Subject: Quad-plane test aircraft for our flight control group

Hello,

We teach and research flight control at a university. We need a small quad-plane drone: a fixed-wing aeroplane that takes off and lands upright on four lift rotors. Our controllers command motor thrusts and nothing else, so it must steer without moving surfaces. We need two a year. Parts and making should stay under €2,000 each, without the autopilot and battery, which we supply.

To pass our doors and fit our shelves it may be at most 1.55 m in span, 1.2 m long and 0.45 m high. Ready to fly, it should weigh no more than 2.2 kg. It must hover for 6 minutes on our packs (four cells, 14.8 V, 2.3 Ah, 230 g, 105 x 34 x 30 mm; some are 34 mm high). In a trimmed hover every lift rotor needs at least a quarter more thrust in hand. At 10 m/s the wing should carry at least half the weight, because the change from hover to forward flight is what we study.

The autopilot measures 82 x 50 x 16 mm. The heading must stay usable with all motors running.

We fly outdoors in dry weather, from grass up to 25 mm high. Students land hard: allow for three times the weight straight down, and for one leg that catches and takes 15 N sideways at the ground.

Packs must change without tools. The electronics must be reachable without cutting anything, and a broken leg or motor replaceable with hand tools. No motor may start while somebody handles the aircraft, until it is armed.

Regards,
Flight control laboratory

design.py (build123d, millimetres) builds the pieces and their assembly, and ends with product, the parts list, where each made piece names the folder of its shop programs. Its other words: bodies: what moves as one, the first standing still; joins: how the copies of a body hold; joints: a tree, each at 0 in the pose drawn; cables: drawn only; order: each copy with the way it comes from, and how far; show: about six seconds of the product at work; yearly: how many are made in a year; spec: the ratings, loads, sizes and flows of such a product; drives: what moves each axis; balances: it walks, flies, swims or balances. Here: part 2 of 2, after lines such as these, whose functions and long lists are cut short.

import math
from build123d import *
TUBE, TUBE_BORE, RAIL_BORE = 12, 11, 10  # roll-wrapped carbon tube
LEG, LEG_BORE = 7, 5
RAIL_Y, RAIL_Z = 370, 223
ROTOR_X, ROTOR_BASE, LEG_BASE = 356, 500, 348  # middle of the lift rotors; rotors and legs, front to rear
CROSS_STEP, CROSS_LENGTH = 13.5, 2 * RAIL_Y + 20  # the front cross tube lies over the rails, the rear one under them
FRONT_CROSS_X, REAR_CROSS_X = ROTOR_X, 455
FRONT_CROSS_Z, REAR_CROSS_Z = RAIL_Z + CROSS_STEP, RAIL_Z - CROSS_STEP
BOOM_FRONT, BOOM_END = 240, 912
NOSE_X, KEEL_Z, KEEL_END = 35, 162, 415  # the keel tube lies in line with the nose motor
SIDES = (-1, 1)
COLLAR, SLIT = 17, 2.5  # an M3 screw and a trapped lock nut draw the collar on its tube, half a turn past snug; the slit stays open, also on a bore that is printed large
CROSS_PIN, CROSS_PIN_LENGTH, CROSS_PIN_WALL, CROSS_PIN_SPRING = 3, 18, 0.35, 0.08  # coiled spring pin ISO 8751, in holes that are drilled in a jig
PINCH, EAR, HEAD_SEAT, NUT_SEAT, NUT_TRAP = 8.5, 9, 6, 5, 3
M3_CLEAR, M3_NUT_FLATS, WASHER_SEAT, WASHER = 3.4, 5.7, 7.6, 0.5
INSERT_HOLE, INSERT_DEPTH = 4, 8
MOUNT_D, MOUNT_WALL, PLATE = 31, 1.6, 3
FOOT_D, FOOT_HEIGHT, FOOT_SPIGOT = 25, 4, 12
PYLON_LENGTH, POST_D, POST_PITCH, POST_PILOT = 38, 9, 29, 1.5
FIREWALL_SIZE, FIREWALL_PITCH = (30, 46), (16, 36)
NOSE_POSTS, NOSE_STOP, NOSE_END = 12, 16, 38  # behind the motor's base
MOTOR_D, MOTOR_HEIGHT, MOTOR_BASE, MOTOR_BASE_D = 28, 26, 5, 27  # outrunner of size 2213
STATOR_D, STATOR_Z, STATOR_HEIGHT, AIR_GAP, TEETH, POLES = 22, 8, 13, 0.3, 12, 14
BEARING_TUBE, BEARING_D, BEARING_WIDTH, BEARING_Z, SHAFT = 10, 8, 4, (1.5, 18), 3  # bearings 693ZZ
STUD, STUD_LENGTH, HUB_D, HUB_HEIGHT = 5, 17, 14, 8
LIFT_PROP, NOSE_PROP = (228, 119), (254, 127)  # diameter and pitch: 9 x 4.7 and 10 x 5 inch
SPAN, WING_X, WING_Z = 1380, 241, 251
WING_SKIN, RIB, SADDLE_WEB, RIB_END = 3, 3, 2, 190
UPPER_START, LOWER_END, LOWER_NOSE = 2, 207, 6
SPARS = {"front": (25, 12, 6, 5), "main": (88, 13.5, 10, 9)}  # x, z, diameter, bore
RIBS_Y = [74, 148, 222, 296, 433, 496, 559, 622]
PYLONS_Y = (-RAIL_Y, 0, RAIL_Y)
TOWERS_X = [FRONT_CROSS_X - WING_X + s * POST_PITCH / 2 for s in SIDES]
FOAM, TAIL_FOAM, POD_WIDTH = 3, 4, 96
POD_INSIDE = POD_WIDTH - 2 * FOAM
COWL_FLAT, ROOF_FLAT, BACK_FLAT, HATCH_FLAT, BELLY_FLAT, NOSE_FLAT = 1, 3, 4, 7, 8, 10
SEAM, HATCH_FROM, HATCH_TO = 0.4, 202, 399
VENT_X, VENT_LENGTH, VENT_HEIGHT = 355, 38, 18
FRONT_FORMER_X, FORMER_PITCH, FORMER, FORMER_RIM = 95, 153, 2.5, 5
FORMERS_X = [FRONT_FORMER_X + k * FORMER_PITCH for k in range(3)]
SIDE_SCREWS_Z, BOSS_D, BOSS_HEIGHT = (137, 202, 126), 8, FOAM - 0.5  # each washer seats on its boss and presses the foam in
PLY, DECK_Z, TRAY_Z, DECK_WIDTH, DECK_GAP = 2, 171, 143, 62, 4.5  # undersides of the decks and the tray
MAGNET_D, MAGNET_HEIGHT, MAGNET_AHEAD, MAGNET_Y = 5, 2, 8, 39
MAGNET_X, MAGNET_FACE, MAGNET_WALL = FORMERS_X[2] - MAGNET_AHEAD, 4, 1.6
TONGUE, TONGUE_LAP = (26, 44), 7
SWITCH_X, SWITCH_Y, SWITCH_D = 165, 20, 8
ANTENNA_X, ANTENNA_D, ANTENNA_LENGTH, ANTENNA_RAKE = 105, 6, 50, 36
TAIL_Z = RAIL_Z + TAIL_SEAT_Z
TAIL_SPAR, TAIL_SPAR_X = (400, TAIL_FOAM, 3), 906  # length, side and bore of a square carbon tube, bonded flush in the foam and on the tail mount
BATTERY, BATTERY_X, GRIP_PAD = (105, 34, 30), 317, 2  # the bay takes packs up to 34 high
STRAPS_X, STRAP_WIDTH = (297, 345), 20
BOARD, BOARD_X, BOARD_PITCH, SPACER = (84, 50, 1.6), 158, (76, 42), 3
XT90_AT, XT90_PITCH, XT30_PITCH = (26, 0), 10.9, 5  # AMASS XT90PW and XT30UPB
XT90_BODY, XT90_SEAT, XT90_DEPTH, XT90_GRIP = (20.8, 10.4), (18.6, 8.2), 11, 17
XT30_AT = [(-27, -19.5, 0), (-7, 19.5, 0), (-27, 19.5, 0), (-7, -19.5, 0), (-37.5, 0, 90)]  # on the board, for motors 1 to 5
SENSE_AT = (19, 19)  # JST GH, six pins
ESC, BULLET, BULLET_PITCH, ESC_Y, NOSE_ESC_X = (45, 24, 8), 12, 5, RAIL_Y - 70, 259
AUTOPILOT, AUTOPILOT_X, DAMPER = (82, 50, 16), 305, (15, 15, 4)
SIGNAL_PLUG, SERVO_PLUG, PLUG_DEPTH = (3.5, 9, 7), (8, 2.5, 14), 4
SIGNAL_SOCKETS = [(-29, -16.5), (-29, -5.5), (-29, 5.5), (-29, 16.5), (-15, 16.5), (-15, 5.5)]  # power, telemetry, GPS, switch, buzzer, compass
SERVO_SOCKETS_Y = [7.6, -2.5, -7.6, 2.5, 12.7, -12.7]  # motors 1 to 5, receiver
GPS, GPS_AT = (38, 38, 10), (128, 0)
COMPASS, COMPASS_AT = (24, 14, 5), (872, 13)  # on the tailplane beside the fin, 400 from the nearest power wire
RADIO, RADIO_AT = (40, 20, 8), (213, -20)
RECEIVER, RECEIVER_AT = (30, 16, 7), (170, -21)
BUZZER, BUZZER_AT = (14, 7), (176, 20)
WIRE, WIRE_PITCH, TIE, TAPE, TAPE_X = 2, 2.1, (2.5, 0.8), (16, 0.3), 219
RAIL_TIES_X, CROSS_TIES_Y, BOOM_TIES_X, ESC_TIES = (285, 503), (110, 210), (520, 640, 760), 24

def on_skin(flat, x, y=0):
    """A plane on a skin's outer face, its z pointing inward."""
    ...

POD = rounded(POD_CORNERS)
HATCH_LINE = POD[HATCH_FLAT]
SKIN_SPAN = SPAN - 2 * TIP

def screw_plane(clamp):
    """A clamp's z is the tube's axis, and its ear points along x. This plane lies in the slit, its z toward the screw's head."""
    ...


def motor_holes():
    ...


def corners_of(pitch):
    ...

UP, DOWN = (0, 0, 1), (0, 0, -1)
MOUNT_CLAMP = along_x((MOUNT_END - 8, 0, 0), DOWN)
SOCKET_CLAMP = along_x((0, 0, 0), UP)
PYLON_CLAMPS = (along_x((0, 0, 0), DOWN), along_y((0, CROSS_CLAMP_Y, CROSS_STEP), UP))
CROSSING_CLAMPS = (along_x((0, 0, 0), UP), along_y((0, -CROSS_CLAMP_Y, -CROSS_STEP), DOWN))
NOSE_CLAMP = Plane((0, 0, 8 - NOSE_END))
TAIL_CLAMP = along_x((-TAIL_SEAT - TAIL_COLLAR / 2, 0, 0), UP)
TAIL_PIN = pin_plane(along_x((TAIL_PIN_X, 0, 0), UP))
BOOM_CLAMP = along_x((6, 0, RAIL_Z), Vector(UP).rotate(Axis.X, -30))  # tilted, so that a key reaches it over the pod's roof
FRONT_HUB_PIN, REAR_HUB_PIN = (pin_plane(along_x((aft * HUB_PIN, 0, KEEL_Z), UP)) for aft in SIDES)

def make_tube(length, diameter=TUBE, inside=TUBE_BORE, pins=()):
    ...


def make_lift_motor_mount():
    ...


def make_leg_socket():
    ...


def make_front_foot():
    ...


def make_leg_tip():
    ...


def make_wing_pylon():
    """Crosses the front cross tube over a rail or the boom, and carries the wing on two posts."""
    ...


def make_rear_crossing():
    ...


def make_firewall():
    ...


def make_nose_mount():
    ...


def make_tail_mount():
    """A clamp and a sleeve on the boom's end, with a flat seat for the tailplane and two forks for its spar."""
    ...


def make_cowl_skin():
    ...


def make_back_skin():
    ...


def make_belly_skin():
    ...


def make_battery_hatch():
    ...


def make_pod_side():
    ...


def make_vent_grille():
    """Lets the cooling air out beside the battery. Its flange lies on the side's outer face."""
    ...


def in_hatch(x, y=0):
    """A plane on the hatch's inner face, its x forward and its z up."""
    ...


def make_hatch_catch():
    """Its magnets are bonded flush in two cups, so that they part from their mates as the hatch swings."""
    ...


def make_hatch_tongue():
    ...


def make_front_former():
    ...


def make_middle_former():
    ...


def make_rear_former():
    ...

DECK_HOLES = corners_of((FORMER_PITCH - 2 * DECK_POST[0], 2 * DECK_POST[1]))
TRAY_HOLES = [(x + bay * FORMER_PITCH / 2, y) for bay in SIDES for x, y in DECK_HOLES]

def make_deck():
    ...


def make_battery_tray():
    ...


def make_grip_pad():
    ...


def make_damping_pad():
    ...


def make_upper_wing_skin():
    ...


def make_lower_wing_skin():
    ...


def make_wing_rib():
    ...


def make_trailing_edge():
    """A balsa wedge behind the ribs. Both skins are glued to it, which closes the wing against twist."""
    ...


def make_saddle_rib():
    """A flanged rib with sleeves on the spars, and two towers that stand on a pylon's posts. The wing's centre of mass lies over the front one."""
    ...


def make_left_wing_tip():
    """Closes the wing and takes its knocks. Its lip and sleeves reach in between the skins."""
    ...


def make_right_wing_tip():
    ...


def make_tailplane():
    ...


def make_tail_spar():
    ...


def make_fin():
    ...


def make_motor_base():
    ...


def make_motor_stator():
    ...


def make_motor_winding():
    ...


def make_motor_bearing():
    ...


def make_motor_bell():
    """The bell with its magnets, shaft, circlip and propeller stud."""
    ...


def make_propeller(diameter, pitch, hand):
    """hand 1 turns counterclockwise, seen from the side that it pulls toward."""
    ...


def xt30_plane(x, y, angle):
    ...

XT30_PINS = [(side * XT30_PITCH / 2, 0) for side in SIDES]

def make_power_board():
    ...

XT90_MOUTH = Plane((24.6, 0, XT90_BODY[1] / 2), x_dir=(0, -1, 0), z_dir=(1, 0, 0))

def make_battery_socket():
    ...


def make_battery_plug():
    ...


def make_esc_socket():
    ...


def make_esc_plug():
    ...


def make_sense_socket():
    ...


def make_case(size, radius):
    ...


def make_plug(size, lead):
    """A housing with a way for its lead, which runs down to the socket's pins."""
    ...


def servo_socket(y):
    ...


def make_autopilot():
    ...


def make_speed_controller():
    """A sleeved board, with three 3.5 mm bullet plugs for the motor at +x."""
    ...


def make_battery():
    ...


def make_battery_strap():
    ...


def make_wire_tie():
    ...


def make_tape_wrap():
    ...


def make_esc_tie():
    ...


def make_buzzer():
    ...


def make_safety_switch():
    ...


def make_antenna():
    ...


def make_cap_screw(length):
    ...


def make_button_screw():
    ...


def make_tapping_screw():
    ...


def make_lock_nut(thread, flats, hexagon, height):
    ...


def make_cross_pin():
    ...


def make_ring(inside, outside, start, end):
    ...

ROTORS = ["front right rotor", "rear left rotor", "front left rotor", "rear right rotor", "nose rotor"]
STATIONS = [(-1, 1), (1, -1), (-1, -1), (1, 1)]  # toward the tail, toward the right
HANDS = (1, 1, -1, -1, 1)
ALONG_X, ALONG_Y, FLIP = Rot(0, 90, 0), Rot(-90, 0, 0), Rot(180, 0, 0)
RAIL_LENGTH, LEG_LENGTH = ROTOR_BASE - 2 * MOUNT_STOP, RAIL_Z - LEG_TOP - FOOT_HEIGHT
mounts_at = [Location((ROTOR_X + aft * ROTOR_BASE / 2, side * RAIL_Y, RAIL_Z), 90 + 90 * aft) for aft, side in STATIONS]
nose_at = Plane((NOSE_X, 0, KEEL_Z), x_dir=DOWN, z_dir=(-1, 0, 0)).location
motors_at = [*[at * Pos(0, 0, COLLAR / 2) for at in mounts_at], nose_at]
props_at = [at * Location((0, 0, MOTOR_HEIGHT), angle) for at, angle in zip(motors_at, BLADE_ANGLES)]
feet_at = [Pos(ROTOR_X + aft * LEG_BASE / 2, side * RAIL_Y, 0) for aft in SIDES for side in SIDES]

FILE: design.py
sockets_at = [at * Location((0, 0, RAIL_Z), 180 * (at.position.Y > 0)) for at in feet_at]
pylons_at = [Location((FRONT_CROSS_X, y, RAIL_Z), 180 * (y >= 0)) for y in PYLONS_Y]
crossings_at = [Location((REAR_CROSS_X, y, RAIL_Z), 180 * (y <= 0)) for y in PYLONS_Y]
formers_at = [Pos(x, 0, 0) for x in FORMERS_X]
boom_at, keel_at = Pos(BOOM_FRONT, 0, RAIL_Z) * ALONG_X, Pos(NOSE_X + NOSE_STOP, 0, KEEL_Z) * ALONG_X
rails_at = [Pos(ROTOR_X - RAIL_LENGTH / 2, side * RAIL_Y, RAIL_Z) * ALONG_X for side in SIDES]
cross_tubes_at = [Pos(FRONT_CROSS_X, -CROSS_LENGTH / 2, FRONT_CROSS_Z) * ALONG_Y, Pos(REAR_CROSS_X, CROSS_LENGTH / 2, REAR_CROSS_Z) * FLIP * ALONG_Y]
tail_at, wing_at = Pos(BOOM_END, 0, RAIL_Z), Pos(WING_X, 0, WING_Z)
decks_at = [Pos(x + FORMER_PITCH / 2, 0, DECK_Z) for x in FORMERS_X[:2]]
tray_at = Pos(FORMERS_X[1], 0, TRAY_Z)
board_at = Pos(BOARD_X, 0, TRAY_Z - SPACER) * FLIP
xt30_at = [board_at * xt30_plane(*at).location for at in XT30_AT]
xt90_at = board_at * Pos(*XT90_AT, BOARD[2])
sense_at = board_at * Location((*SENSE_AT, BOARD[2]), 90)
autopilot_at = Pos(AUTOPILOT_X, 0, DECK_Z + PLY + DAMPER[2])
signal_plugs_at = [*[autopilot_at * Pos(x, y, AUTOPILOT[2] - PLUG_DEPTH) for x, y in SIGNAL_SOCKETS], sense_at * Pos(0, 0, 0.6)]
servo_plugs_at = [autopilot_at * servo_socket(y).location for y in SERVO_SOCKETS_Y]
battery_at = Pos(BATTERY_X, 0, TRAY_Z - GRIP_PAD - BATTERY[2])
switch_at = on_skin(POD[COWL_FLAT], SWITCH_X, SWITCH_Y).location
antenna_at = on_skin(POD[BELLY_FLAT], ANTENNA_X).location
grilles_at = [on_skin(HATCH_LINE, VENT_X, side * (POD_WIDTH - FOAM) / 2).location * Rot(0, 0, 180 * (side > 0)) for side in SIDES]
magnets_at = [in_hatch(MAGNET_X, side * MAGNET_Y).offset(height).location for height in (MAGNET_FACE, MAGNET_FACE - MAGNET_HEIGHT) for side in SIDES]


def on_cross_tube(aft, side, y):
    """On a cross tube's axis, x outward, z toward the side on which the speed controller and its leads lie."""
    return Plane((REAR_CROSS_X, side * y, REAR_CROSS_Z) if aft > 0 else (FRONT_CROSS_X, side * y, FRONT_CROSS_Z), x_dir=(0, side, 0), z_dir=(0, 0, aft)).location


escs_at = [*[on_cross_tube(aft, side, ESC_Y) * Pos(0, 0, TUBE / 2) for aft, side in STATIONS], Location((NOSE_ESC_X, 0, TRAY_Z + PLY), 180)]
esc_ties_at = [on_cross_tube(aft, side, ESC_Y + k * ESC_TIES / 2) for aft, side in STATIONS for k in SIDES]
wire_ties_at = [*[Pos(x, side * RAIL_Y, RAIL_Z) for side in SIDES for x in RAIL_TIES_X], *[on_cross_tube(aft, side, y) for aft in SIDES for side in SIDES for y in CROSS_TIES_Y], *[Pos(x, 0, RAIL_Z) for x in BOOM_TIES_X]]

# Each clamp: the connector, the tube that it grips, and the place of its screw.
CLAMPS = [
    *[(f"{name} former-1", "Boom-1", at * screw_plane(BOOM_CLAMP).location) for name, at in zip(("Middle", "Rear"), formers_at[1:])],
    ("Nose mount-1", "Keel tube-1", nose_at * screw_plane(NOSE_CLAMP).location),
    *[(f"Wing pylon-{k + 1}", tube, pylons_at[k] * screw_plane(clamp).location) for k, spine in enumerate(("Rail-1", "Boom-1", "Rail-2")) for tube, clamp in zip((spine, "Cross tube-1"), PYLON_CLAMPS)],
    *[(f"Rear crossing-{k + 1}", tube, crossings_at[k] * screw_plane(clamp).location) for k, spine in enumerate(("Rail-1", "Boom-1", "Rail-2")) for tube, clamp in zip((spine, "Cross tube-2"), CROSSING_CLAMPS)],
    *[(f"Leg socket-{k + 1}", f"Rail-{k % 2 + 1}", at * screw_plane(SOCKET_CLAMP).location) for k, at in enumerate(sockets_at)],
    *[(f"Lift motor mount-{k + 1}", f"Rail-{1 + (side > 0)}", mounts_at[k] * screw_plane(MOUNT_CLAMP).location) for k, (_, side) in enumerate(STATIONS)],
    ("Tail mount-1", "Boom-1", tail_at * screw_plane(TAIL_CLAMP).location),
]
# Each cross pin: the connector, the tube, and its place.
PINS = [
    *[(connector, tube, at * Pos(0, -PINCH, 0)) for connector, tube, at in CLAMPS],
    ("Front former-1", "Keel tube-1", formers_at[0] * FRONT_HUB_PIN.location),
    ("Rear former-1", "Keel tube-1", formers_at[2] * REAR_HUB_PIN.location),
    ("Tail mount-1", "Boom-1", tail_at * TAIL_PIN.location),
]
pins_at = [at for _, _, at in PINS]
# Seats of washers and screw heads, z pointing out of the work.
clamp_seats = [at * Pos(0, 0, HEAD_SEAT) for _, _, at in CLAMPS]
clamp_nuts_at = [at * Pos(0, 0, -NUT_SEAT) * FLIP for _, _, at in CLAMPS]
motor_seats = [at * Pos(x, y, -PLATE) * FLIP for at in motors_at for x, y in motor_holes()]
firewall_seats = [nose_at * Pos(x, y, 0) for x, y in corners_of(FIREWALL_PITCH)]
wing_seats = [wing_at * Pos(x, y, POST_PILOT + PLATE) for y in PYLONS_Y for x in TOWERS_X]
side_seats = [Plane((x, side * (POD_INSIDE / 2 + BOSS_HEIGHT), z), z_dir=(0, side, 0)).location for x, z in zip(FORMERS_X, SIDE_SCREWS_Z) for side in SIDES]
board_seats = [board_at * Pos(x, y, BOARD[2]) for x, y in corners_of(BOARD_PITCH)]
deck_seats = [at * Pos(x, y, PLY) for at in decks_at for x, y in DECK_HOLES]
tray_seats = [tray_at * Pos(x, y, 0) * FLIP for x, y in TRAY_HOLES]
inserts_at = [*side_seats, *[at * Pos(0, 0, -PLATE) for at in (*firewall_seats, *wing_seats)]]
board_nuts_at = [at * Pos(0, 0, -BOARD[2] - SPACER - PLY) * FLIP for at in board_seats]


def raised(places, height):
    return [at * Pos(0, 0, height) for at in places]


def pins_in(tube, place):
    return [Plane(place.inverse() * at) for _, name, at in PINS if name == tube]


if __name__ == "__main__":
    boom = make_tube(BOOM_END - BOOM_FRONT, pins=pins_in("Boom-1", boom_at))
    keel = make_tube(KEEL_END - NOSE_X - NOSE_STOP, pins=pins_in("Keel tube-1", keel_at))
    rail = make_tube(RAIL_LENGTH, TUBE, RAIL_BORE, pins_in("Rail-1", rails_at[0]))
    cross_tube = make_tube(CROSS_LENGTH, pins=pins_in("Cross tube-1", cross_tubes_at[0]))
    leg, cross_pin = make_tube(LEG_LENGTH, LEG, LEG_BORE), make_cross_pin()
    mount, socket, pylon, crossing = make_lift_motor_mount(), make_leg_socket(), make_wing_pylon(), make_rear_crossing()
    foot, tip, deck, pod_side, grille = make_front_foot(), make_leg_tip(), make_deck(), make_pod_side(), make_vent_grille()
    rib, saddle_rib, trailing_edge = make_wing_rib(), make_saddle_rib(), make_trailing_edge()
    base, stator, winding, bearing, bell = make_motor_base(), make_motor_stator(), make_motor_winding(), make_motor_bearing(), make_motor_bell()
    left_hand, right_hand = make_propeller(*LIFT_PROP, -1), make_propeller(*LIFT_PROP, 1)
    esc, esc_socket, esc_plug, damper = make_speed_controller(), make_esc_socket(), make_esc_plug(), make_damping_pad()
    signal_plug, servo_plug = make_plug(SIGNAL_PLUG, 2.3), make_plug(SERVO_PLUG, 1.7)
    strap, wire_tie, esc_tie, tape = make_battery_strap(), make_wire_tie(), make_esc_tie(), make_tape_wrap()
    clamp_screw, board_screw, short_screw = make_cap_screw(16), make_cap_screw(12), make_cap_screw(8)
    button_screw, tapping_screw = make_button_screw(), make_tapping_screw()
    nut, prop_nut = make_lock_nut(3, 5.5, 2.4, 4), make_lock_nut(STUD, 8, 4.7, 6.2)
    washer, prop_washer, side_washer = make_ring(3.2, 7, 0, WASHER), make_ring(5.3, 10, 0, 1), make_ring(3.2, 12, 0, 1)
    insert, spacer, magnet = make_ring(3, INSERT_HOLE, -5, 0), make_ring(3.2, 6, 0, SPACER), make_ring(0, MAGNET_D, 0, MAGNET_HEIGHT)

    assembly = Compound(children=[
        boom_at * boom,  # Boom-1
        keel_at * keel,  # Keel tube-1
        *[at * rail for at in rails_at],  # Rail
        *[at * cross_tube for at in cross_tubes_at],  # Cross tube
        *[at * pylon for at in pylons_at],  # Wing pylon
        *[at * crossing for at in crossings_at],  # Rear crossing
        *[at * mount for at in mounts_at],  # Lift motor mount
        *[at * socket for at in sockets_at],  # Leg socket
        *[at * leg for at in raised(feet_at, FOOT_HEIGHT)],  # Leg
        *[at * foot for at in feet_at[:2]],  # Front foot
        *[at * tip for at in feet_at[2:]],  # Leg tip
        nose_at * make_nose_mount(),  # Nose mount-1
        nose_at * make_firewall(),  # Firewall-1
        tail_at * make_tail_mount(),  # Tail mount-1
        Pos(0, 0, TAIL_Z) * make_tailplane(),  # Tailplane-1
        Pos(TAIL_SPAR_X, -TAIL_SPAR[0] / 2, TAIL_Z + TAIL_FOAM / 2) * ALONG_Y * make_tail_spar(),  # Tail spar-1
        Location() * make_fin(),  # Fin-1
        formers_at[0] * make_front_former(),  # Front former-1
        formers_at[1] * make_middle_former(),  # Middle former-1
        formers_at[2] * make_rear_former(),  # Rear former-1
        *[at * deck for at in decks_at],  # Deck
        tray_at * make_battery_tray(),  # Battery tray-1
        *[Pos(0, side * (POD_WIDTH - FOAM) / 2, 0) * pod_side for side in SIDES],  # Pod side
        Location() * make_cowl_skin(),  # Cowl skin-1
        Location() * make_back_skin(),  # Back skin-1
        Location() * make_belly_skin(),  # Belly skin-1
        Location() * make_battery_hatch(),  # Battery hatch-1
        in_hatch(MAGNET_X).location * make_hatch_catch(),  # Hatch catch-1
        in_hatch(HATCH_FROM).location * make_hatch_tongue(),  # Hatch tongue-1
        *[at * grille for at in grilles_at],  # Vent grille
        *[at * magnet for at in magnets_at],  # Magnet
        wing_at * make_upper_wing_skin(),  # Upper wing skin-1
        wing_at * make_lower_wing_skin(),  # Lower wing skin-1
        *[wing_at * Pos(0, side * y, 0) * rib for side in SIDES for y in RIBS_Y],  # Wing rib
        *[wing_at * Pos(0, y, 0) * saddle_rib for y in PYLONS_Y],  # Saddle rib
        *[wing_at * Pos(0, side * SKIN_SPAN / 4, 0) * trailing_edge for side in SIDES],  # Trailing edge
        wing_at * Pos(0, -SKIN_SPAN / 2, 0) * make_left_wing_tip(),  # Left wing tip-1
        wing_at * Pos(0, SKIN_SPAN / 2, 0) * make_right_wing_tip(),  # Right wing tip-1
        wing_at * Pos(SPARS["front"][0], -SPAN / 2, SPARS["front"][1]) * ALONG_Y * make_tube(SPAN, *SPARS["front"][2:]),  # Front spar-1
        wing_at * Pos(SPARS["main"][0], -SPAN / 2, SPARS["main"][1]) * ALONG_Y * make_tube(SPAN, *SPARS["main"][2:]),  # Main spar-1
        *[at * base for at in motors_at],  # Motor base
        *[at * stator for at in motors_at],  # Motor stator
        *[at * winding for at in motors_at],  # Motor winding
        *[at * Pos(0, 0, z) * bearing for at in motors_at for z in BEARING_Z],  # Motor bearing
        *[at * bell for at in motors_at],  # Motor bell
        *[at * right_hand for at in props_at[:2]],  # Lift propeller CCW
        *[at * left_hand for at in props_at[2:4]],  # Lift propeller CW
        props_at[4] * make_propeller(*NOSE_PROP, 1),  # Nose propeller-1
        *[at * prop_washer for at in raised(props_at, HUB_HEIGHT)],  # Propeller washer
        *[at * prop_nut for at in raised(props_at, HUB_HEIGHT + 1)],  # Propeller nut
        *[at * esc for at in escs_at[:4]],  # Lift speed controller
        escs_at[4] * esc,  # Nose speed controller-1
        board_at * make_power_board(),  # Power board-1
        xt90_at * make_battery_socket(),  # Battery socket-1
        xt90_at * XT90_MOUTH.location * make_battery_plug(),  # Battery plug-1
        *[at * esc_socket for at in xt30_at],  # ESC socket
        *[at * esc_plug for at in xt30_at],  # ESC plug
        sense_at * make_sense_socket(),  # Sense socket-1
        battery_at * make_battery(),  # Battery-1
        battery_at * Pos(0, 0, BATTERY[2]) * make_grip_pad(),  # Grip pad-1
        *[battery_at * Pos(x - BATTERY_X, 0, 0) * strap for x in STRAPS_X],  # Battery strap
        autopilot_at * make_autopilot(),  # Autopilot-1
        *[autopilot_at * Pos(x, y, -DAMPER[2]) * damper for x, y in corners_of((56, 40))],  # Damping pad
        *[at * signal_plug for at in signal_plugs_at],  # Signal plug
        *[at * servo_plug for at in servo_plugs_at],  # Servo plug
        Pos(*GPS_AT, DECK_Z + PLY) * make_case(GPS, 8),  # GPS receiver-1
        Pos(*COMPASS_AT, TAIL_Z + TAIL_FOAM) * make_case(COMPASS, 2),  # Compass-1
        Pos(*RADIO_AT, DECK_Z + PLY) * make_case(RADIO, 2),  # Telemetry radio-1
        Pos(*RECEIVER_AT, DECK_Z + PLY) * make_case(RECEIVER, 2),  # RC receiver-1
        Pos(*BUZZER_AT, DECK_Z + PLY) * make_buzzer(),  # Buzzer-1
        switch_at * make_safety_switch(),  # Safety switch-1
        antenna_at * make_antenna(),  # Antenna-1
        *[at * esc_tie for at in esc_ties_at],  # ESC tie
        *[at * wire_tie for at in wire_ties_at],  # Wire tie
        *[Pos(TAPE_X, side * RAIL_Y, RAIL_Z) * tape for side in SIDES],  # Tape wrap
        *[at * clamp_screw for at in raised(clamp_seats, WASHER)],  # Clamp screw
        *[at * washer for at in clamp_seats],  # Clamp washer
        *[at * nut for at in clamp_nuts_at],  # Clamp nut
        *[at * cross_pin for at in pins_at],  # Cross pin
        *[at * short_screw for at in raised(motor_seats, WASHER)],  # Motor screw, thread lock
        *[at * washer for at in motor_seats],  # Motor washer
        *[at * short_screw for at in raised(firewall_seats, WASHER)],  # Firewall screw, thread lock
        *[at * washer for at in firewall_seats],  # Firewall washer
        *[at * short_screw for at in raised(wing_seats, WASHER)],  # Wing screw, thread lock
        *[at * washer for at in wing_seats],  # Wing washer
        *[at * button_screw for at in raised(side_seats, 1)],  # Side screw, thread lock
        *[at * side_washer for at in side_seats],  # Side washer
        *[at * insert for at in inserts_at],  # Insert
        *[at * board_screw for at in board_seats],  # Board screw
        *[at * spacer for at in raised(board_seats, -BOARD[2] - SPACER)],  # Board spacer
        *[at * nut for at in board_nuts_at],  # Board nut
        *[at * tapping_screw for at in deck_seats],  # Deck screw
        *[at * tapping_screw for at in tray_seats],  # Tray screw
    ])


# ================================================================ wiring
def spot(place, *point):
    return tuple((place * Pos(*point)).position)


def lead(diameter, finish, corners):
    """A cable along straight runs, with each corner rounded to a little over three diameters."""
    points = [Vector(c) for c in corners]
    runs = [(b - a).normalized() for a, b in zip(points, points[1:])]
    through = [(points[0], runs[0])]
    for corner, before, after in zip(points[1:], runs, runs[1:]):
        cut = max(3.2 * diameter * math.tan(math.radians(before.get_angle(after)) / 2), 2)
        through += [(corner - before * cut, before), (corner + after * cut, after)]
    through.append((points[-1], runs[-1]))
    return {"d": diameter, "finish": finish, "through": [["airframe", [round(v, 2) for v in p], [round(v, 3) for v in d]] for p, d in through]}


def phase_wire(rotor, k):
    """One of the three wires from a speed controller's bullet plugs into its motor's base."""
    beside, over, high, ear = k * WIRE_PITCH, RAIL_Z + TUBE / 2 + 1.1, RAIL_Z + COLLAR / 2 + 2.5, RAIL_Z + PINCH + EAR / 2 + 1.5
    if rotor == 4:
        plug, base = spot(escs_at[4], ESC[0] / 2 + BULLET, -k * BULLET_PITCH, ESC[2] / 2), spot(nose_at, 11, -beside, 2.5)
        return [plug, (plug[0] - 10, *plug[1:]), (plug[0] - 28, beside, plug[2]), (84, beside, plug[2]), (62, beside, 141), (base[0], beside, 141), base]
    aft, side = STATIONS[rotor]
    x, y, z = spot(escs_at[rotor], ESC[0] / 2 + BULLET, 0, ESC[2] / 2)
    rail, leg = side * (RAIL_Y - beside), ROTOR_X + aft * LEG_BASE / 2
    x, turn = x + aft * k * BULLET_PITCH, side * (RAIL_Y - 22 - beside)
    near = 331 if aft < 0 else 476
    return [(x, y, z), (x, turn, z), (near, turn + side * 4, 227), (near + aft * 16, rail, over + 1.4), (near + aft * 24, rail, over), (leg - aft * 24, rail, over), (leg - aft * 8, rail, ear), (leg + aft * 8, rail, ear), (leg + aft * 24, rail, high), (ROTOR_X + aft * (ROTOR_BASE / 2 - 11), rail, high)]


def out_to_esc(rotor, k):
    """From inside the pod, up through the boom's slot and along a cross tube; k counts three wires from front to rear."""
    aft, side = STATIONS[rotor]
    x, y, z = spot(escs_at[rotor], -ESC[0] / 2, 0, ESC[2] / 2)
    x, along = x + k * WIRE_PITCH, spot(on_cross_tube(aft, side, 0), 0, 0, TUBE / 2 + 1.1)[2]
    slot = (384 if aft < 0 else 426) + k * WIRE_PITCH
    return [(slot, side * 12.5, along - 2), (x, side * 42, along), (x, y - side * 22, along), (x, y - side * 9, z), (x, y, z)]


def supply_wire(rotor, pole):
    """pole 0 is minus, 1 is plus: from an XT30 plug round the tray's edge to a speed controller."""
    x, y, z = spot(xt30_at[rotor], *XT30_PINS[pole], 19)
    low = z - 7
    if rotor == 4:
        end, run, low, level = spot(escs_at[4], -ESC[0] / 2, 3 * pole, ESC[2] / 2), 34 + pole * WIRE_PITCH, low - pole * WIRE_PITCH, TRAY_Z + 11.5
        turn = end[0] + 10 + 3 * pole
        return [(x, y, z), (x, y, low), (x, run, low), (x, run, level), (turn, run, level), (turn, 18, end[2]), (turn, *end[1:]), end]
    aft, side = STATIONS[rotor]
    run, level, rest = side * (34 + pole * WIRE_PITCH), TRAY_Z + 6.5 - 2.5 * aft, out_to_esc(rotor, pole)
    slot = rest[0][0]
    climb = [(slot - 2, run, level), (slot - 2, run, 184), (slot, side * 12.5, 196)] if aft < 0 else [(slot - 10, run, level), (slot, side * 12.5, 184)]
    return [(x, y, z), (x, y, low), (x, run, low), (x, run, level), *climb, *rest]


def signal_wire(rotor):
    x, y, z = spot(servo_plugs_at[rotor], 0, 0, 0)
    if rotor == 4:
        end = spot(escs_at[4], -ESC[0] / 2, -6, ESC[2] / 2 + 2.5)
        return [(x, y, z), (368, y, z), (368, y, end[2]), (345, y, end[2]), (328, *end[1:]), end]
    aft, side = STATIONS[rotor]
    rest = out_to_esc(rotor, -1)
    slot = rest[0][0]
    return [(x, y, z), *([(374, y, z)] if aft < 0 else [(380, y, z), (393, side * 8, z), (414, side * 8, z)]), (slot, side * 12.5, 198), *rest]


def to_autopilot(socket, corners):
    x, y, z = spot(signal_plugs_at[socket], 0, 0, 0)
    return [*corners, (x, y, z + SIGNAL_PLUG[2] + 9 + 3 * (socket == 4)), (x, y, z)]


def battery_wire(side):
    """It leaves the pack's left side in a loop, whose 30 mm of slack let the plug out of its socket."""
    x, y, z = spot(xt90_at * XT90_MOUTH.location, side * XT90_PITCH / 2, 0, XT90_GRIP)
    beside = math.copysign(2.5, y)
    turn, out, back = x + 18 + beside, -34.5 + beside, x + 52 - beside
    return [(x, y, z), (turn, y, z), (turn, out, z - 4), (back, out, z - 4), (back, -BATTERY[1] / 2, z - 4)]


def compass_wire():
    """From the tailplane along the boom, past the clamps, and down through the boom's slot."""
    x, y, z, over = COMPASS_AT[0] - COMPASS[0] / 2, COMPASS_AT[1], TAIL_Z + TAIL_FOAM + 1.5, RAIL_Z + TUBE / 2 + 1
    return [(x, y, z), (806, y, z), (788, y, over), (770, 0, over), (502, 0, over), (485, y, over - 2), (470, y, RAIL_Z), (443, y, RAIL_Z), (430, 9, 212), (394, 9, 212), (372, 9, 205)]


ON_DECK = DECK_Z + PLY + 4
sense_x, sense_y, sense_z = spot(signal_plugs_at[-1], 0, 0, 0)
receiver_plug = spot(servo_plugs_at[5], 0, 0, 0)


# ================================================================ order of assembly
def copies(piece, numbers):
    return [f"{piece}-{n}" for n in (range(1, numbers + 1) if isinstance(numbers, int) else numbers)]


def put(names, direction, travel):
    return {"put": names if isinstance(names, list) else [names], "from": [round(v, 4) for v in direction], "travel": travel}


def axis_of(place):
    return tuple(round(v, 4) + 0 for v in Plane(place).z_dir)


def fit(piece, places, numbers=None, travel=15):
    """Steps that put these copies in along their own axes, those of one direction together."""
    ways = {}
    for n in numbers or range(1, len(places) + 1):
        ways.setdefault(axis_of(places[n - 1]), []).append(f"{piece}-{n}")
    return [put(names, direction, travel) for direction, names in ways.items()]


def tighten(*pairs):
    """Cross pin, nut, washer and screw of the clamps that these connectors, or these pairs of connector and tube, have."""
    pins, clamps = ([n + 1 for n, row in enumerate(rows) if row[0] in pairs or row[:2] in pairs] for rows in (PINS, CLAMPS))
    return [*fit("Cross pin", pins_at, pins, 20), *fit("Clamp nut", clamp_nuts_at, clamps, 10), *fit("Clamp washer", clamp_seats, clamps, 8), *fit("Clamp screw", clamp_seats, clamps, 20)]


def motor_parts(n):
    return [f"Motor base-{n}", f"Motor stator-{n}", f"Motor winding-{n}", f"Motor bearing-{2 * n - 1}", f"Motor bearing-{2 * n}", f"Motor bell-{n}"]


def motor_screws(numbers):
    return [*fit("Motor washer", motor_seats, numbers, 20), *fit("Motor screw, thread lock", motor_seats, numbers, 25)]


def rail_steps(n):
    """One rail with its connectors, slid on from its two ends."""
    outer = 2 * n - 1
    return [{"put": [f"Rail-{n}"]}, put(f"Wing pylon-{outer}", AHEAD, 250), put(f"Rear crossing-{outer}", AFT, 155), put(f"Leg socket-{n}", AHEAD, 75), put(f"Leg socket-{n + 2}", AFT, 75)]


AHEAD, AFT, LEFT, RIGHT = (-1, 0, 0), (1, 0, 0), (0, -1, 0), (0, 1, 0)
PROPELLERS = [*copies("Lift propeller CCW", 2), *copies("Lift propeller CW", 2), "Nose propeller-1"]
RIBS, FORMERS = [*copies("Wing rib", 2 * len(RIBS_Y)), *copies("Saddle rib", 3)], ["Front former-1", "Middle former-1", "Rear former-1"]
AVIONICS = ["GPS receiver-1", "Telemetry radio-1", "RC receiver-1", "Buzzer-1"]
HATCH_WAY = tuple(-v for v in axis_of(magnets_at[0]))
ORDER = [
    {"put": ["Boom-1"]},
    put("Rear former-1", AHEAD, 180), put("Wing pylon-2", AHEAD, 140), put("Middle former-1", AHEAD, 30),
    put("Keel tube-1", AHEAD, 200), put("Front former-1", AHEAD, 65), put("Nose mount-1", AHEAD, 30),
    *tighten(*FORMERS, "Nose mount-1", ("Wing pylon-2", "Boom-1")),
    *fit("Insert", inserts_at, [*range(1, 11), 13, 14], 8), put(copies("Magnet", 2), HATCH_WAY, 10),
    put("Battery tray-1", AHEAD, 370), *fit("Tray screw", tray_seats), put("Grip pad-1", DOWN, 45), {"put": ["Nose speed controller-1"], "path": [[42, 0, 0], [0, -70, 0]]},
    {"group": "power board", "steps": [{"put": ["Power board-1"]}, put(["Battery socket-1", *copies("ESC socket", 5), "Sense socket-1"], DOWN, 10)]},
    put(copies("Board spacer", 4), DOWN, 45), put("@power board", DOWN, 45), put(copies("Board screw", 4), DOWN, 45), put(copies("Board nut", 4), UP, 10),
    put(copies("ESC plug", 5), DOWN, 30), put("Signal plug-7", DOWN, 35),
    put(copies("Deck", 2), LEFT, 85), *fit("Deck screw", deck_seats), put(AVIONICS, UP, 20), put(copies("Damping pad", 4), UP, 10), put("Autopilot-1", LEFT, 80),
    put(copies("Signal plug", 6), UP, 8), put(copies("Servo plug", 6), AFT, 12),
    {"group": "nose motor", "steps": [{"put": ["Firewall-1"]}, put(motor_parts(5), AHEAD, 10), *motor_screws(range(17, 21))]},
    put("@nose motor", AHEAD, 15), *fit("Firewall washer", firewall_seats, travel=45), *fit("Firewall screw, thread lock", firewall_seats, travel=55),
    put("Back skin-1", AFT, 700), put("Cowl skin-1", UP, 60), put("Belly skin-1", (-0.8, 0, -0.6), 80),
    put("Safety switch-1", [-v for v in axis_of(switch_at)], 15), put("Antenna-1", [-v for v in axis_of(antenna_at)], 15),
    put("Pod side-2", RIGHT, 15), put("Pod side-1", LEFT, 15), *fit("Side washer", side_seats), *fit("Side screw, thread lock", side_seats), put("Vent grille-1", LEFT, 10), put("Vent grille-2", RIGHT, 10),
    put("Rear crossing-2", AFT, 480), put(copies("Cross tube", 2), LEFT, RAIL_Y + 70), *tighten("Rear crossing-2", ("Wing pylon-2", "Cross tube-1")),
    {"group": "left rail", "steps": rail_steps(1)}, put("@left rail", LEFT, 35),
    {"group": "right rail", "steps": rail_steps(2)}, put("@right rail", RIGHT, 35),
    put(copies("Lift motor mount", (1, 3)), AHEAD, 30), put(copies("Lift motor mount", (2, 4)), AFT, 30),
    *tighten(*copies("Wing pylon", (1, 3))), *tighten(*copies("Rear crossing", (1, 3))), *tighten(*copies("Leg socket", 4)), *tighten(*copies("Lift motor mount", 4)),
    *fit("Insert", inserts_at, [11, 12, 15, 16], 8),
    put(copies("Leg", 4), DOWN, 30), put([*copies("Front foot", 2), *copies("Leg tip", 2)], DOWN, 20),
    *[put(motor_parts(n), UP, 15) for n in range(1, 5)], *motor_screws(range(1, 17)),
    put(copies("Lift speed controller", (1, 3)), DOWN, 15), put(copies("Lift speed controller", (2, 4)), UP, 15),
    {"put": [*copies("ESC tie", 8), *copies("Wire tie", len(wire_ties_at))], "in_place": "tied"}, {"put": copies("Tape wrap", 2), "in_place": "wound"},
    {"group": "tail", "steps": [{"put": ["Tail mount-1"]}, put("Tail spar-1", UP, 10), put("Tailplane-1", UP, 15), put("Fin-1", UP, 25), put("Compass-1", UP, 10)]},
    put("@tail", AFT, 130), *tighten("Tail mount-1"),

    {"group": "wing", "steps": [{"put": ["Lower wing skin-1"]}, put(RIBS, UP, 15), put("Trailing edge-1", UP, 10), put("Trailing edge-2", UP, 10), put(["Front spar-1", "Main spar-1"], LEFT, SPAN + 10), put("Upper wing skin-1", UP, 30), put("Left wing tip-1", LEFT, 20), put("Right wing tip-1", RIGHT, 20)]},
    put("@wing", UP, 30), *fit("Wing washer", wing_seats, travel=30), *fit("Wing screw, thread lock", wing_seats, travel=40),
    put(PROPELLERS[:4], UP, 25), put(PROPELLERS[4], AHEAD, 25), *fit("Propeller washer", props_at), *fit("Propeller nut", props_at),
    # The battery is plugged in last, when all work on the propellers is done.
    put("Battery-1", DOWN, 60), {"put": copies("Battery strap", 2), "in_place": "threaded"}, {"put": ["Battery plug-1"], "path": [[XT90_DEPTH + 1, 0, 0], [0, 0, -55]]},
    {"group": "hatch", "steps": [{"put": ["Hatch catch-1"]}, put(copies("Magnet", (3, 4)), axis_of(magnets_at[0]), 10), put("Battery hatch-1", HATCH_WAY, 10), put("Hatch tongue-1", axis_of(magnets_at[0]), 10)]},
    {"put": ["@hatch"], "turn": {"at": tuple(in_hatch(HATCH_FROM - SEAM).origin), "axis": RIGHT, "angle": 4}, "path": [[TONGUE_LAP + 2, 0, 0], [0, 0, -25]]},
]

# ================================================================ product
THRUST, ROTOR_TORQUE, ROTOR_RPM = 7, 0.11, (8200, 8200, 8200, 8200, 7200)
MOTOR = "brushless outrunner motor 2213, 800 KV, 14.8 V 200 W, sensorless, with two ball bearings 3x8x4"
CARBON_DENSITY = 0.00155


def made(folder, material, finish):
    return {"folder": folder, "material": material, "finish": finish}


def printed(folder):
    return made(folder, "PA12", "black plastic")


def foam(folder):
    return made(folder, "foam", "#f4f2ea plastic")


def unit(name, material, finish, grams, **more):
    return {"bought": name, "material": material, "finish": finish, "grams": grams, **more}


def carbon(length, diameter=TUBE, inside=TUBE_BORE, drilled=False):
    name = f"carbon fibre tube {diameter} x {inside}, cut to {length}" + drilled * f" and cross-drilled {CROSS_PIN} mm"
    return unit(name, "carbon fibre", "#15171a plastic", round(math.pi / 4 * (diameter**2 - inside**2) * length * CARBON_DENSITY, 1))


def stainless(name):
    return {"bought": name, "material": "stainless steel 304", "finish": "stainless steel"}


product = {
    "name": "Quad-plane VTOL fixed-wing drone",
    "yearly": 2,
    "balances": True,
    "pieces": {
        "Boom": carbon(BOOM_END - BOOM_FRONT, drilled=True),
        "Keel tube": carbon(KEEL_END - NOSE_X - NOSE_STOP, drilled=True),
        "Rail": carbon(RAIL_LENGTH, TUBE, RAIL_BORE, drilled=True),
        "Cross tube": carbon(CROSS_LENGTH, drilled=True),
        "Leg": carbon(LEG_LENGTH, LEG, LEG_BORE),
        "Front spar": carbon(SPAN, *SPARS["front"][2:]),
        "Main spar": carbon(SPAN, *SPARS["main"][2:]),
        "Tail spar": unit("square carbon fibre tube {1} x {1}, bore {2}, cut to {0}".format(*TAIL_SPAR), "carbon fibre", "white paint", 5.5),
        "Trailing edge": unit(f"balsa trailing edge stock 4.5 x {LOWER_END - RIB_END}, cut to {SKIN_SPAN // 2}", "balsa", "spruce", 4.3),
        "Wing pylon": printed("wing_pylon"),
        "Rear crossing": printed("rear_crossing"),
        "Lift motor mount": printed("lift_motor_mount"),
        "Leg socket": printed("leg_socket"),
        "Front foot": printed("front_foot"),
        "Leg tip": printed("leg_tip"),
        "Nose mount": printed("nose_mount"),
        "Tail mount": printed("tail_mount"),
        "Front former": printed("front_former"),
        "Middle former": printed("middle_former"),
        "Rear former": printed("rear_former"),
        "Vent grille": printed("vent_grille"),
        "Hatch catch": printed("hatch_catch"),
        "Saddle rib": printed("saddle_rib"),
        "Left wing tip": printed("left_wing_tip"),
        "Right wing tip": printed("right_wing_tip"),
        "Firewall": made("firewall", "plywood", "black paint"),
        "Deck": made("deck", "plywood", "plywood"),
        "Battery tray": made("battery_tray", "plywood", "plywood"),
        "Hatch tongue": made("hatch_tongue", "plywood", "plywood"),
        "Wing rib": foam("wing_rib"),
        "Upper wing skin": foam("upper_wing_skin"),
        "Lower wing skin": foam("lower_wing_skin"),
        "Pod side": foam("pod_side"),
        "Cowl skin": foam("cowl_skin"),
        "Back skin": foam("back_skin"),
        "Belly skin": foam("belly_skin"),
        "Battery hatch": foam("battery_hatch"),
        "Tailplane": foam("tailplane"),
        "Fin": foam("fin"),
        "Grip pad": made("grip_pad", "foam", "dark grey plastic"),
        "Damping pad": made("damping_pad", "foam", "dark grey plastic"),
        "Power board": made("power_board", "FR4", "green plastic"),
        "Motor base": unit(MOTOR, "aluminium 6061-T6", "black paint", 8, threads=[{"male": False, "d": 3, "pitch": 0.5, "from": [x, y, 0], "to": [x, y, MOTOR_BASE]} for x, y in motor_holes()]),
        "Motor stator": unit(MOTOR, "electrical steel M270-35A", "steel", 16),
        "Motor winding": unit(MOTOR, "copper", "copper", 9),
        "Motor bearing": unit(MOTOR, "bearing steel 100Cr6", "steel", 0.8),
        "Motor bell": unit(MOTOR, "steel", "black paint", 22, threads=[{"male": True, "d": STUD, "pitch": 0.8, "from": [0, 0, MOTOR_HEIGHT + 6], "to": [0, 0, MOTOR_HEIGHT + STUD_LENGTH]}]),
        "Lift propeller CCW": unit("propeller 9 x 4.7 inch, counterclockwise", "PA6-GF30", "black plastic", 10),
        "Lift propeller CW": unit("propeller 9 x 4.7 inch, clockwise", "PA6-GF30", "black plastic", 10),
        "Nose propeller": unit("propeller 10 x 5 inch, tractor", "PA6-GF30", "light grey plastic", 12),
        "Lift speed controller": unit("brushless speed controller 25 A, 2 to 4 cells, with 3.5 mm bullet plugs", "FR4", "black plastic", 22),
        "Nose speed controller": unit("brushless speed controller 30 A, 2 to 4 cells, with 3.5 mm bullet plugs", "FR4", "black plastic", 25),
        "Battery": unit("lithium polymer battery pack 4S 14.8 V 2.3 Ah 45C, with balance lead", "lithium polymer", "#22303f plastic", 230),
        "Autopilot": unit("autopilot, Pixhawk class, 5 V 2 W, with gyroscopes, accelerometers, compass and barometer", "ABS", "dark grey plastic", 38),
        "GPS receiver": unit("GPS receiver, 5 V 0.3 W", "ABS", "black plastic", 20),
        "Compass": unit("compass module, three axes, I2C, 5 V 0.05 W", "ABS", "white plastic", 3),
        "Telemetry radio": unit("telemetry radio 915 MHz, 5 V 0.5 W", "ABS", "black plastic", 10),
        "RC receiver": unit("radio control receiver 2.4 GHz, S.Bus, 5 V 0.3 W", "ABS", "black plastic", 5),
        "Buzzer": unit("piezo buzzer 5 V", "ABS", "black plastic", 2),
        "Safety switch": unit("safety switch, push button with lamp, 3.3 V", "ABS", "red plastic", 2),
        "Antenna": unit("whip antenna 915 MHz, panel mount", "TPE", "black plastic", 3),
        "Battery socket": unit("XT90PW socket, 45 A lasting, 90 A peak", "PA6", "yellow plastic", 9),
        "Battery plug": unit("XT90 plug, 45 A lasting, 90 A peak", "PA6", "yellow plastic", 7),
        "ESC socket": unit("XT30UPB socket, 15 A lasting, 30 A peak", "PA6", "yellow plastic", 1),
        "ESC plug": unit("XT30 plug, 15 A lasting, 30 A peak", "PA6", "yellow plastic", 1),
        "Sense socket": unit("JST GH socket, 6 pins", "PA6", "white plastic", 0.3),
        "Signal plug": unit("JST GH locking plug", "PA6", "white plastic", 0.2),
        "Servo plug": unit("servo plug, 3 pins at 2.54 mm", "PA6", "black plastic", 0.4),
        "Battery strap": unit("hook and loop strap 20 x 200", "fabric", "black plastic", 2.5),
        "ESC tie": unit("cable tie 2.5 x 150", "PA6", "black plastic", 0.3),
        "Wire tie": unit("cable tie 2.5 x 100", "PA6", "black plastic", 0.2),
        "Tape wrap": unit("adhesive tape 16 mm", "PVC", "white plastic", 0.3),
        "Cross pin": unit(f"coiled spring pin ISO 8751 {CROSS_PIN} x {CROSS_PIN_LENGTH}", "stainless steel 304", "stainless steel", 0.4),
        "Magnet": {"bought": f"MAGNET {MAGNET_D}x{MAGNET_HEIGHT}"},
        "Insert": {"bought": "INSERT M3x5"},
        "Board spacer": unit("nylon spacer 3.2 x 6 x 3", "PA6", "white plastic", 0.1),
        "Side washer": unit("penny washer 3.2 x 12 x 1", "aluminium 6061-T6", "aluminium", 0.3),
        "Side screw, thread lock": stainless("ISO7380 M3x8"),
        "Propeller washer": stainless("ISO7089 M5"),
        "Propeller nut": stainless("ISO7040 M5"),
        "Clamp screw": stainless("ISO4762 M3x16"),
        "Board screw": stainless("ISO4762 M3x12"),
        **{name: stainless("ISO4762 M3x8") for name in ("Motor screw, thread lock", "Firewall screw, thread lock", "Wing screw, thread lock")},
        **{name: stainless("ISO7089 M3") for name in ("Clamp washer", "Motor washer", "Firewall washer", "Wing washer")},
        **{name: stainless("ISO10511 M3") for name in ("Clamp nut", "Board nut")},
        **{name: stainless("TAPPING 2.9x9.5") for name in ("Deck screw", "Tray screw")},
    },
    "bodies": {"airframe": [], **{name: [f"Motor bell-{n}", PROPELLERS[n - 1], f"Propeller washer-{n}", f"Propeller nut-{n}"] for n, name in enumerate(ROTORS, 1)}},
    "joints": [{"name": name, "type": "hinge", "on": "airframe", "moves": name, "at": spot(at, 0, 0, STATOR_Z + STATOR_HEIGHT / 2), "axis": [hand * v for v in axis_of(at)]} for name, at, hand in zip(ROTORS, motors_at, HANDS)],
    "drives": [{"joint": name, "by": [f"Motor stator-{n}", f"Motor bell-{n}"], "rated": ROTOR_TORQUE, "peak": 0.16, "speed": 6 * ROTOR_RPM[n - 1]} for n, name in enumerate(ROTORS, 1)],
    "joins": [
        *[[connector, tube, "clamp"] for connector, tube, _ in CLAMPS],
        *[[f"Cross pin-{n}", connector, "press"] for n, (connector, _, _) in enumerate(PINS, 1)],
        *[[former, "Keel tube-1", "glue"] for former in FORMERS],
        *[[f"Leg-{n}", f"Leg socket-{n}", "glue"] for n in range(1, 5)],
        *[[foot, f"Leg-{n}", "glue"] for n, foot in enumerate([*copies("Front foot", 2), *copies("Leg tip", 2)], 1)],
        # The knurled inserts are melted into the nylon, not pressed cold
        *[[f"Insert-{n}", holder, "press"] for n, holder in enumerate([*sorted(2 * FORMERS), *4 * ["Nose mount-1"], *sorted(2 * copies("Wing pylon", 3))], 1)],
        *[[rib, other, "glue"] for rib in (*RIBS, "Left wing tip-1", "Right wing tip-1") for other in ("Front spar-1", "Main spar-1", "Upper wing skin-1", "Lower wing skin-1")],
        *[[piece, "Upper wing skin-1", "glue"] for piece in ("Lower wing skin-1", *copies("Trailing edge", 2))],
        *[[piece, "Lower wing skin-1", "glue"] for piece in copies("Trailing edge", 2)],
        ["Tail spar-1", "Tail mount-1", "glue"], *[[piece, "Tailplane-1", "glue"] for piece in ("Tail mount-1", "Tail spar-1", "Fin-1")],
        # The left side is only screwed on: it is the cover of the avionics.
        *[[skin, "Pod side-2", "glue"] for skin in ("Cowl skin-1", "Back skin-1", "Belly skin-1")],
        ["Cowl skin-1", "Front former-1", "glue"], ["Belly skin-1", "Front former-1", "glue"], ["Back skin-1", "Rear former-1", "glue"],
        ["Cowl skin-1", "Middle former-1", "glue"], ["Back skin-1", "Middle former-1", "glue"],
        *[[f"Vent grille-{n}", f"Pod side-{n}", "glue"] for n in (1, 2)],
        *[[f"Magnet-{n}", holder, "glue"] for n, holder in enumerate([*2 * ["Rear former-1"], *2 * ["Hatch catch-1"]], 1)],
        *[[f"Magnet-{n + 2}", f"Magnet-{n}", "magnet"] for n in (1, 2)],
        ["Hatch catch-1", "Battery hatch-1", "glue"], ["Hatch tongue-1", "Battery hatch-1", "glue"],
        ["Safety switch-1", "Cowl skin-1", "glue"], ["Antenna-1", "Belly skin-1", "glue"],
        # Avionics, pads and the nose speed controller stick on double-sided tape, and can be peeled off
        *[[name, "Deck-1", "glue"] for name in AVIONICS], ["Compass-1", "Tailplane-1", "glue"],
        *[[pad, other, "glue"] for pad in copies("Damping pad", 4) for other in ("Deck-2", "Autopilot-1")],
        ["Grip pad-1", "Battery tray-1", "glue"], ["Nose speed controller-1", "Battery tray-1", "glue"],
        # The straps close by hook and loop, the cable ties by their ratchets
        *[[strap, other, "tie"] for strap in copies("Battery strap", 2) for other in ("Battery-1", "Battery tray-1")],
        *[[socket, "Power board-1", "solder"] for socket in ("Battery socket-1", "Sense socket-1", *copies("ESC socket", 5))],
        # Plugs hold by their sprung contacts, the JST ones by a latch, and come out by hand; only their housings are drawn
        ["Battery plug-1", "Battery socket-1", "press"], ["Signal plug-7", "Sense socket-1", "press"],
        *[[f"ESC plug-{n}", f"ESC socket-{n}", "press"] for n in range(1, 6)],
        *[[plug, "Autopilot-1", "press"] for plug in (*copies("Signal plug", 6), *copies("Servo plug", 6))],
        *[[f"ESC tie-{2 * n - k}", other, "tie"] for n, (aft, _) in enumerate(STATIONS, 1) for k in (0, 1) for other in (f"Lift speed controller-{n}", f"Cross tube-{1 + (aft > 0)}")],
        *[[f"Wire tie-{n}", tube, "tie"] for n, tube in enumerate([*sorted(2 * copies("Rail", 2)), *sorted(4 * copies("Cross tube", 2)), *len(BOOM_TIES_X) * ["Boom-1"]], 1)],
        *[[f"Tape wrap-{n}", f"Rail-{n}", "glue"] for n in (1, 2)],
    ],
    # Supply rails
    #   14.8 V, 19 A in hover, 40 A with all five at 7 N, and 70 A with all five at their peak: battery (103 A), 12 AWG leads, XT90, then on the power board
    #   the shunts, and a 20 A fuse and an XT30 socket for each motor. No fuse is common to two motors, or to a motor and the autopilot.
    #   The XT90 plug is the isolator. Nothing cuts off a low battery in the air: the autopilot sounds the buzzer and lands.
    #   5 V, 2 A: the power board's step-down converter, on a 2 A fuse of its own, over the six-core sense lead to the autopilot, which feeds the units below.
    # Motors 1 to 4: a 25 A controller each; an 18 AWG pair from its XT30, a signal lead from outputs 1 to 4, three 18 AWG phase wires.
    #   Each draws 8 A at 7 N, the most that the autopilot asks. At full throttle the 800 KV winding settles at 9700 rpm, 0.16 N m, 14 A and 200 W.
    # Motor 5: the 30 A controller, wired alike to output 5, whose end point of 90% keeps the larger propeller to the same peak.
    # The controllers commutate by back-EMF; there are no encoders or brakes.
    # Battery current and voltage: the power board's amplifier and divider, over the sense lead to the autopilot's power port.
    # GPS, telemetry radio (with a coaxial lead to the antenna), RC receiver and buzzer: a lead each to its port.
    # Compass: a four-core lead along the boom to the I2C port. It alone gives the heading; the autopilot's own, near the power wires, is switched off.
    # Safety switch: a lead to the switch port; until it is pressed, and on the transmitter's cut switch, all five outputs are off.
    "cables": [
        *[lead(4.4, finish, battery_wire(side)) for side, finish in zip(SIDES, ("black rubber", "red rubber"))],
        *[lead(WIRE, finish, supply_wire(rotor, pole)) for rotor in range(5) for pole, finish in enumerate(("black rubber", "red rubber"))],
        *[lead(WIRE, "black rubber", phase_wire(rotor, k)) for rotor in range(5) for k in (-1, 0, 1)],
        *[lead(1.6, "white rubber", signal_wire(rotor)) for rotor in range(5)],
        lead(2.2, "grey rubber", to_autopilot(0, [(sense_x, sense_y, sense_z), (sense_x, sense_y, 118), (sense_x, -41, 118), (sense_x, -41, 192), (240, -16.5, 205)])),
        lead(2, "grey rubber", to_autopilot(1, [(RADIO_AT[0] + RADIO[0] / 2, -14, ON_DECK), (243, -14, ON_DECK), (258, -5.5, 205)])),
        lead(2, "grey rubber", to_autopilot(2, [(GPS_AT[0] + GPS[0] / 2, 5.5, ON_DECK + 2), (256, 5.5, ON_DECK + 2), (256, 5.5, 205)])),
        lead(1.6, "grey rubber", to_autopilot(3, [spot(switch_at, 0, 0, 10), spot(switch_at, 0, 0, 17), (195, 16.5, 192), (240, 16.5, 205)])),
        lead(1.6, "grey rubber", to_autopilot(4, [(BUZZER_AT[0] + BUZZER[0] / 2, BUZZER_AT[1], ON_DECK), (190, BUZZER_AT[1], ON_DECK), (204, 27, 188), (262, 24, 208)])),
        lead(1.6, "black rubber", to_autopilot(5, compass_wire())),
        lead(1.6, "grey rubber", [(RECEIVER_AT[0], RECEIVER_AT[1] - RECEIVER[1] / 2, ON_DECK), (RECEIVER_AT[0], -35, ON_DECK), (232, -33, 185), (364, -33, 185), (364, *receiver_plug[1:]), receiver_plug]),
        lead(1.6, "black rubber", [spot(antenna_at, 0, 0, 10), spot(antenna_at, 0, 0, 24), (120, -36, 124), (120, -36, 164), (140, -12.5, 164), (RADIO_AT[0], -12.5, 164), (RADIO_AT[0], -12.5, DECK_Z + PLY)]),
    ],
    "order": ORDER,
    "show": [
        {"move": {name: 1080 for name in ROTORS[:4]}, "seconds": 1.5, "steady": True},
        {"move": {**{name: 2880 for name in ROTORS[:4]}, ROTORS[4]: 2520}, "seconds": 3, "steady": True},
        {"move": {**{name: 3960 for name in ROTORS[:4]}, ROTORS[4]: 2880}, "seconds": 1.5, "steady": True},
    ],
    # As built here it weighs about 1845 g without its 100 g of wire, and hovers at 4.8 N a rotor.
    # Its centre of mass lies 16 mm ahead of the lift rotors' middle, at 45% of the chord; the large tail puts the neutral point near 55%.
    "spec": {
        "size": [1058, SPAN, 387], "grams": 1779, "volts": 14.8, "watts": 270, "run_hours": 0.1, "use": "outdoor", "rpm": max(ROTOR_RPM),
        "loads": [{"on": f"Motor base-{n}", "newtons": THRUST, "way": axis_of(at)} for n, at in enumerate(motors_at, 1)],
    },
}
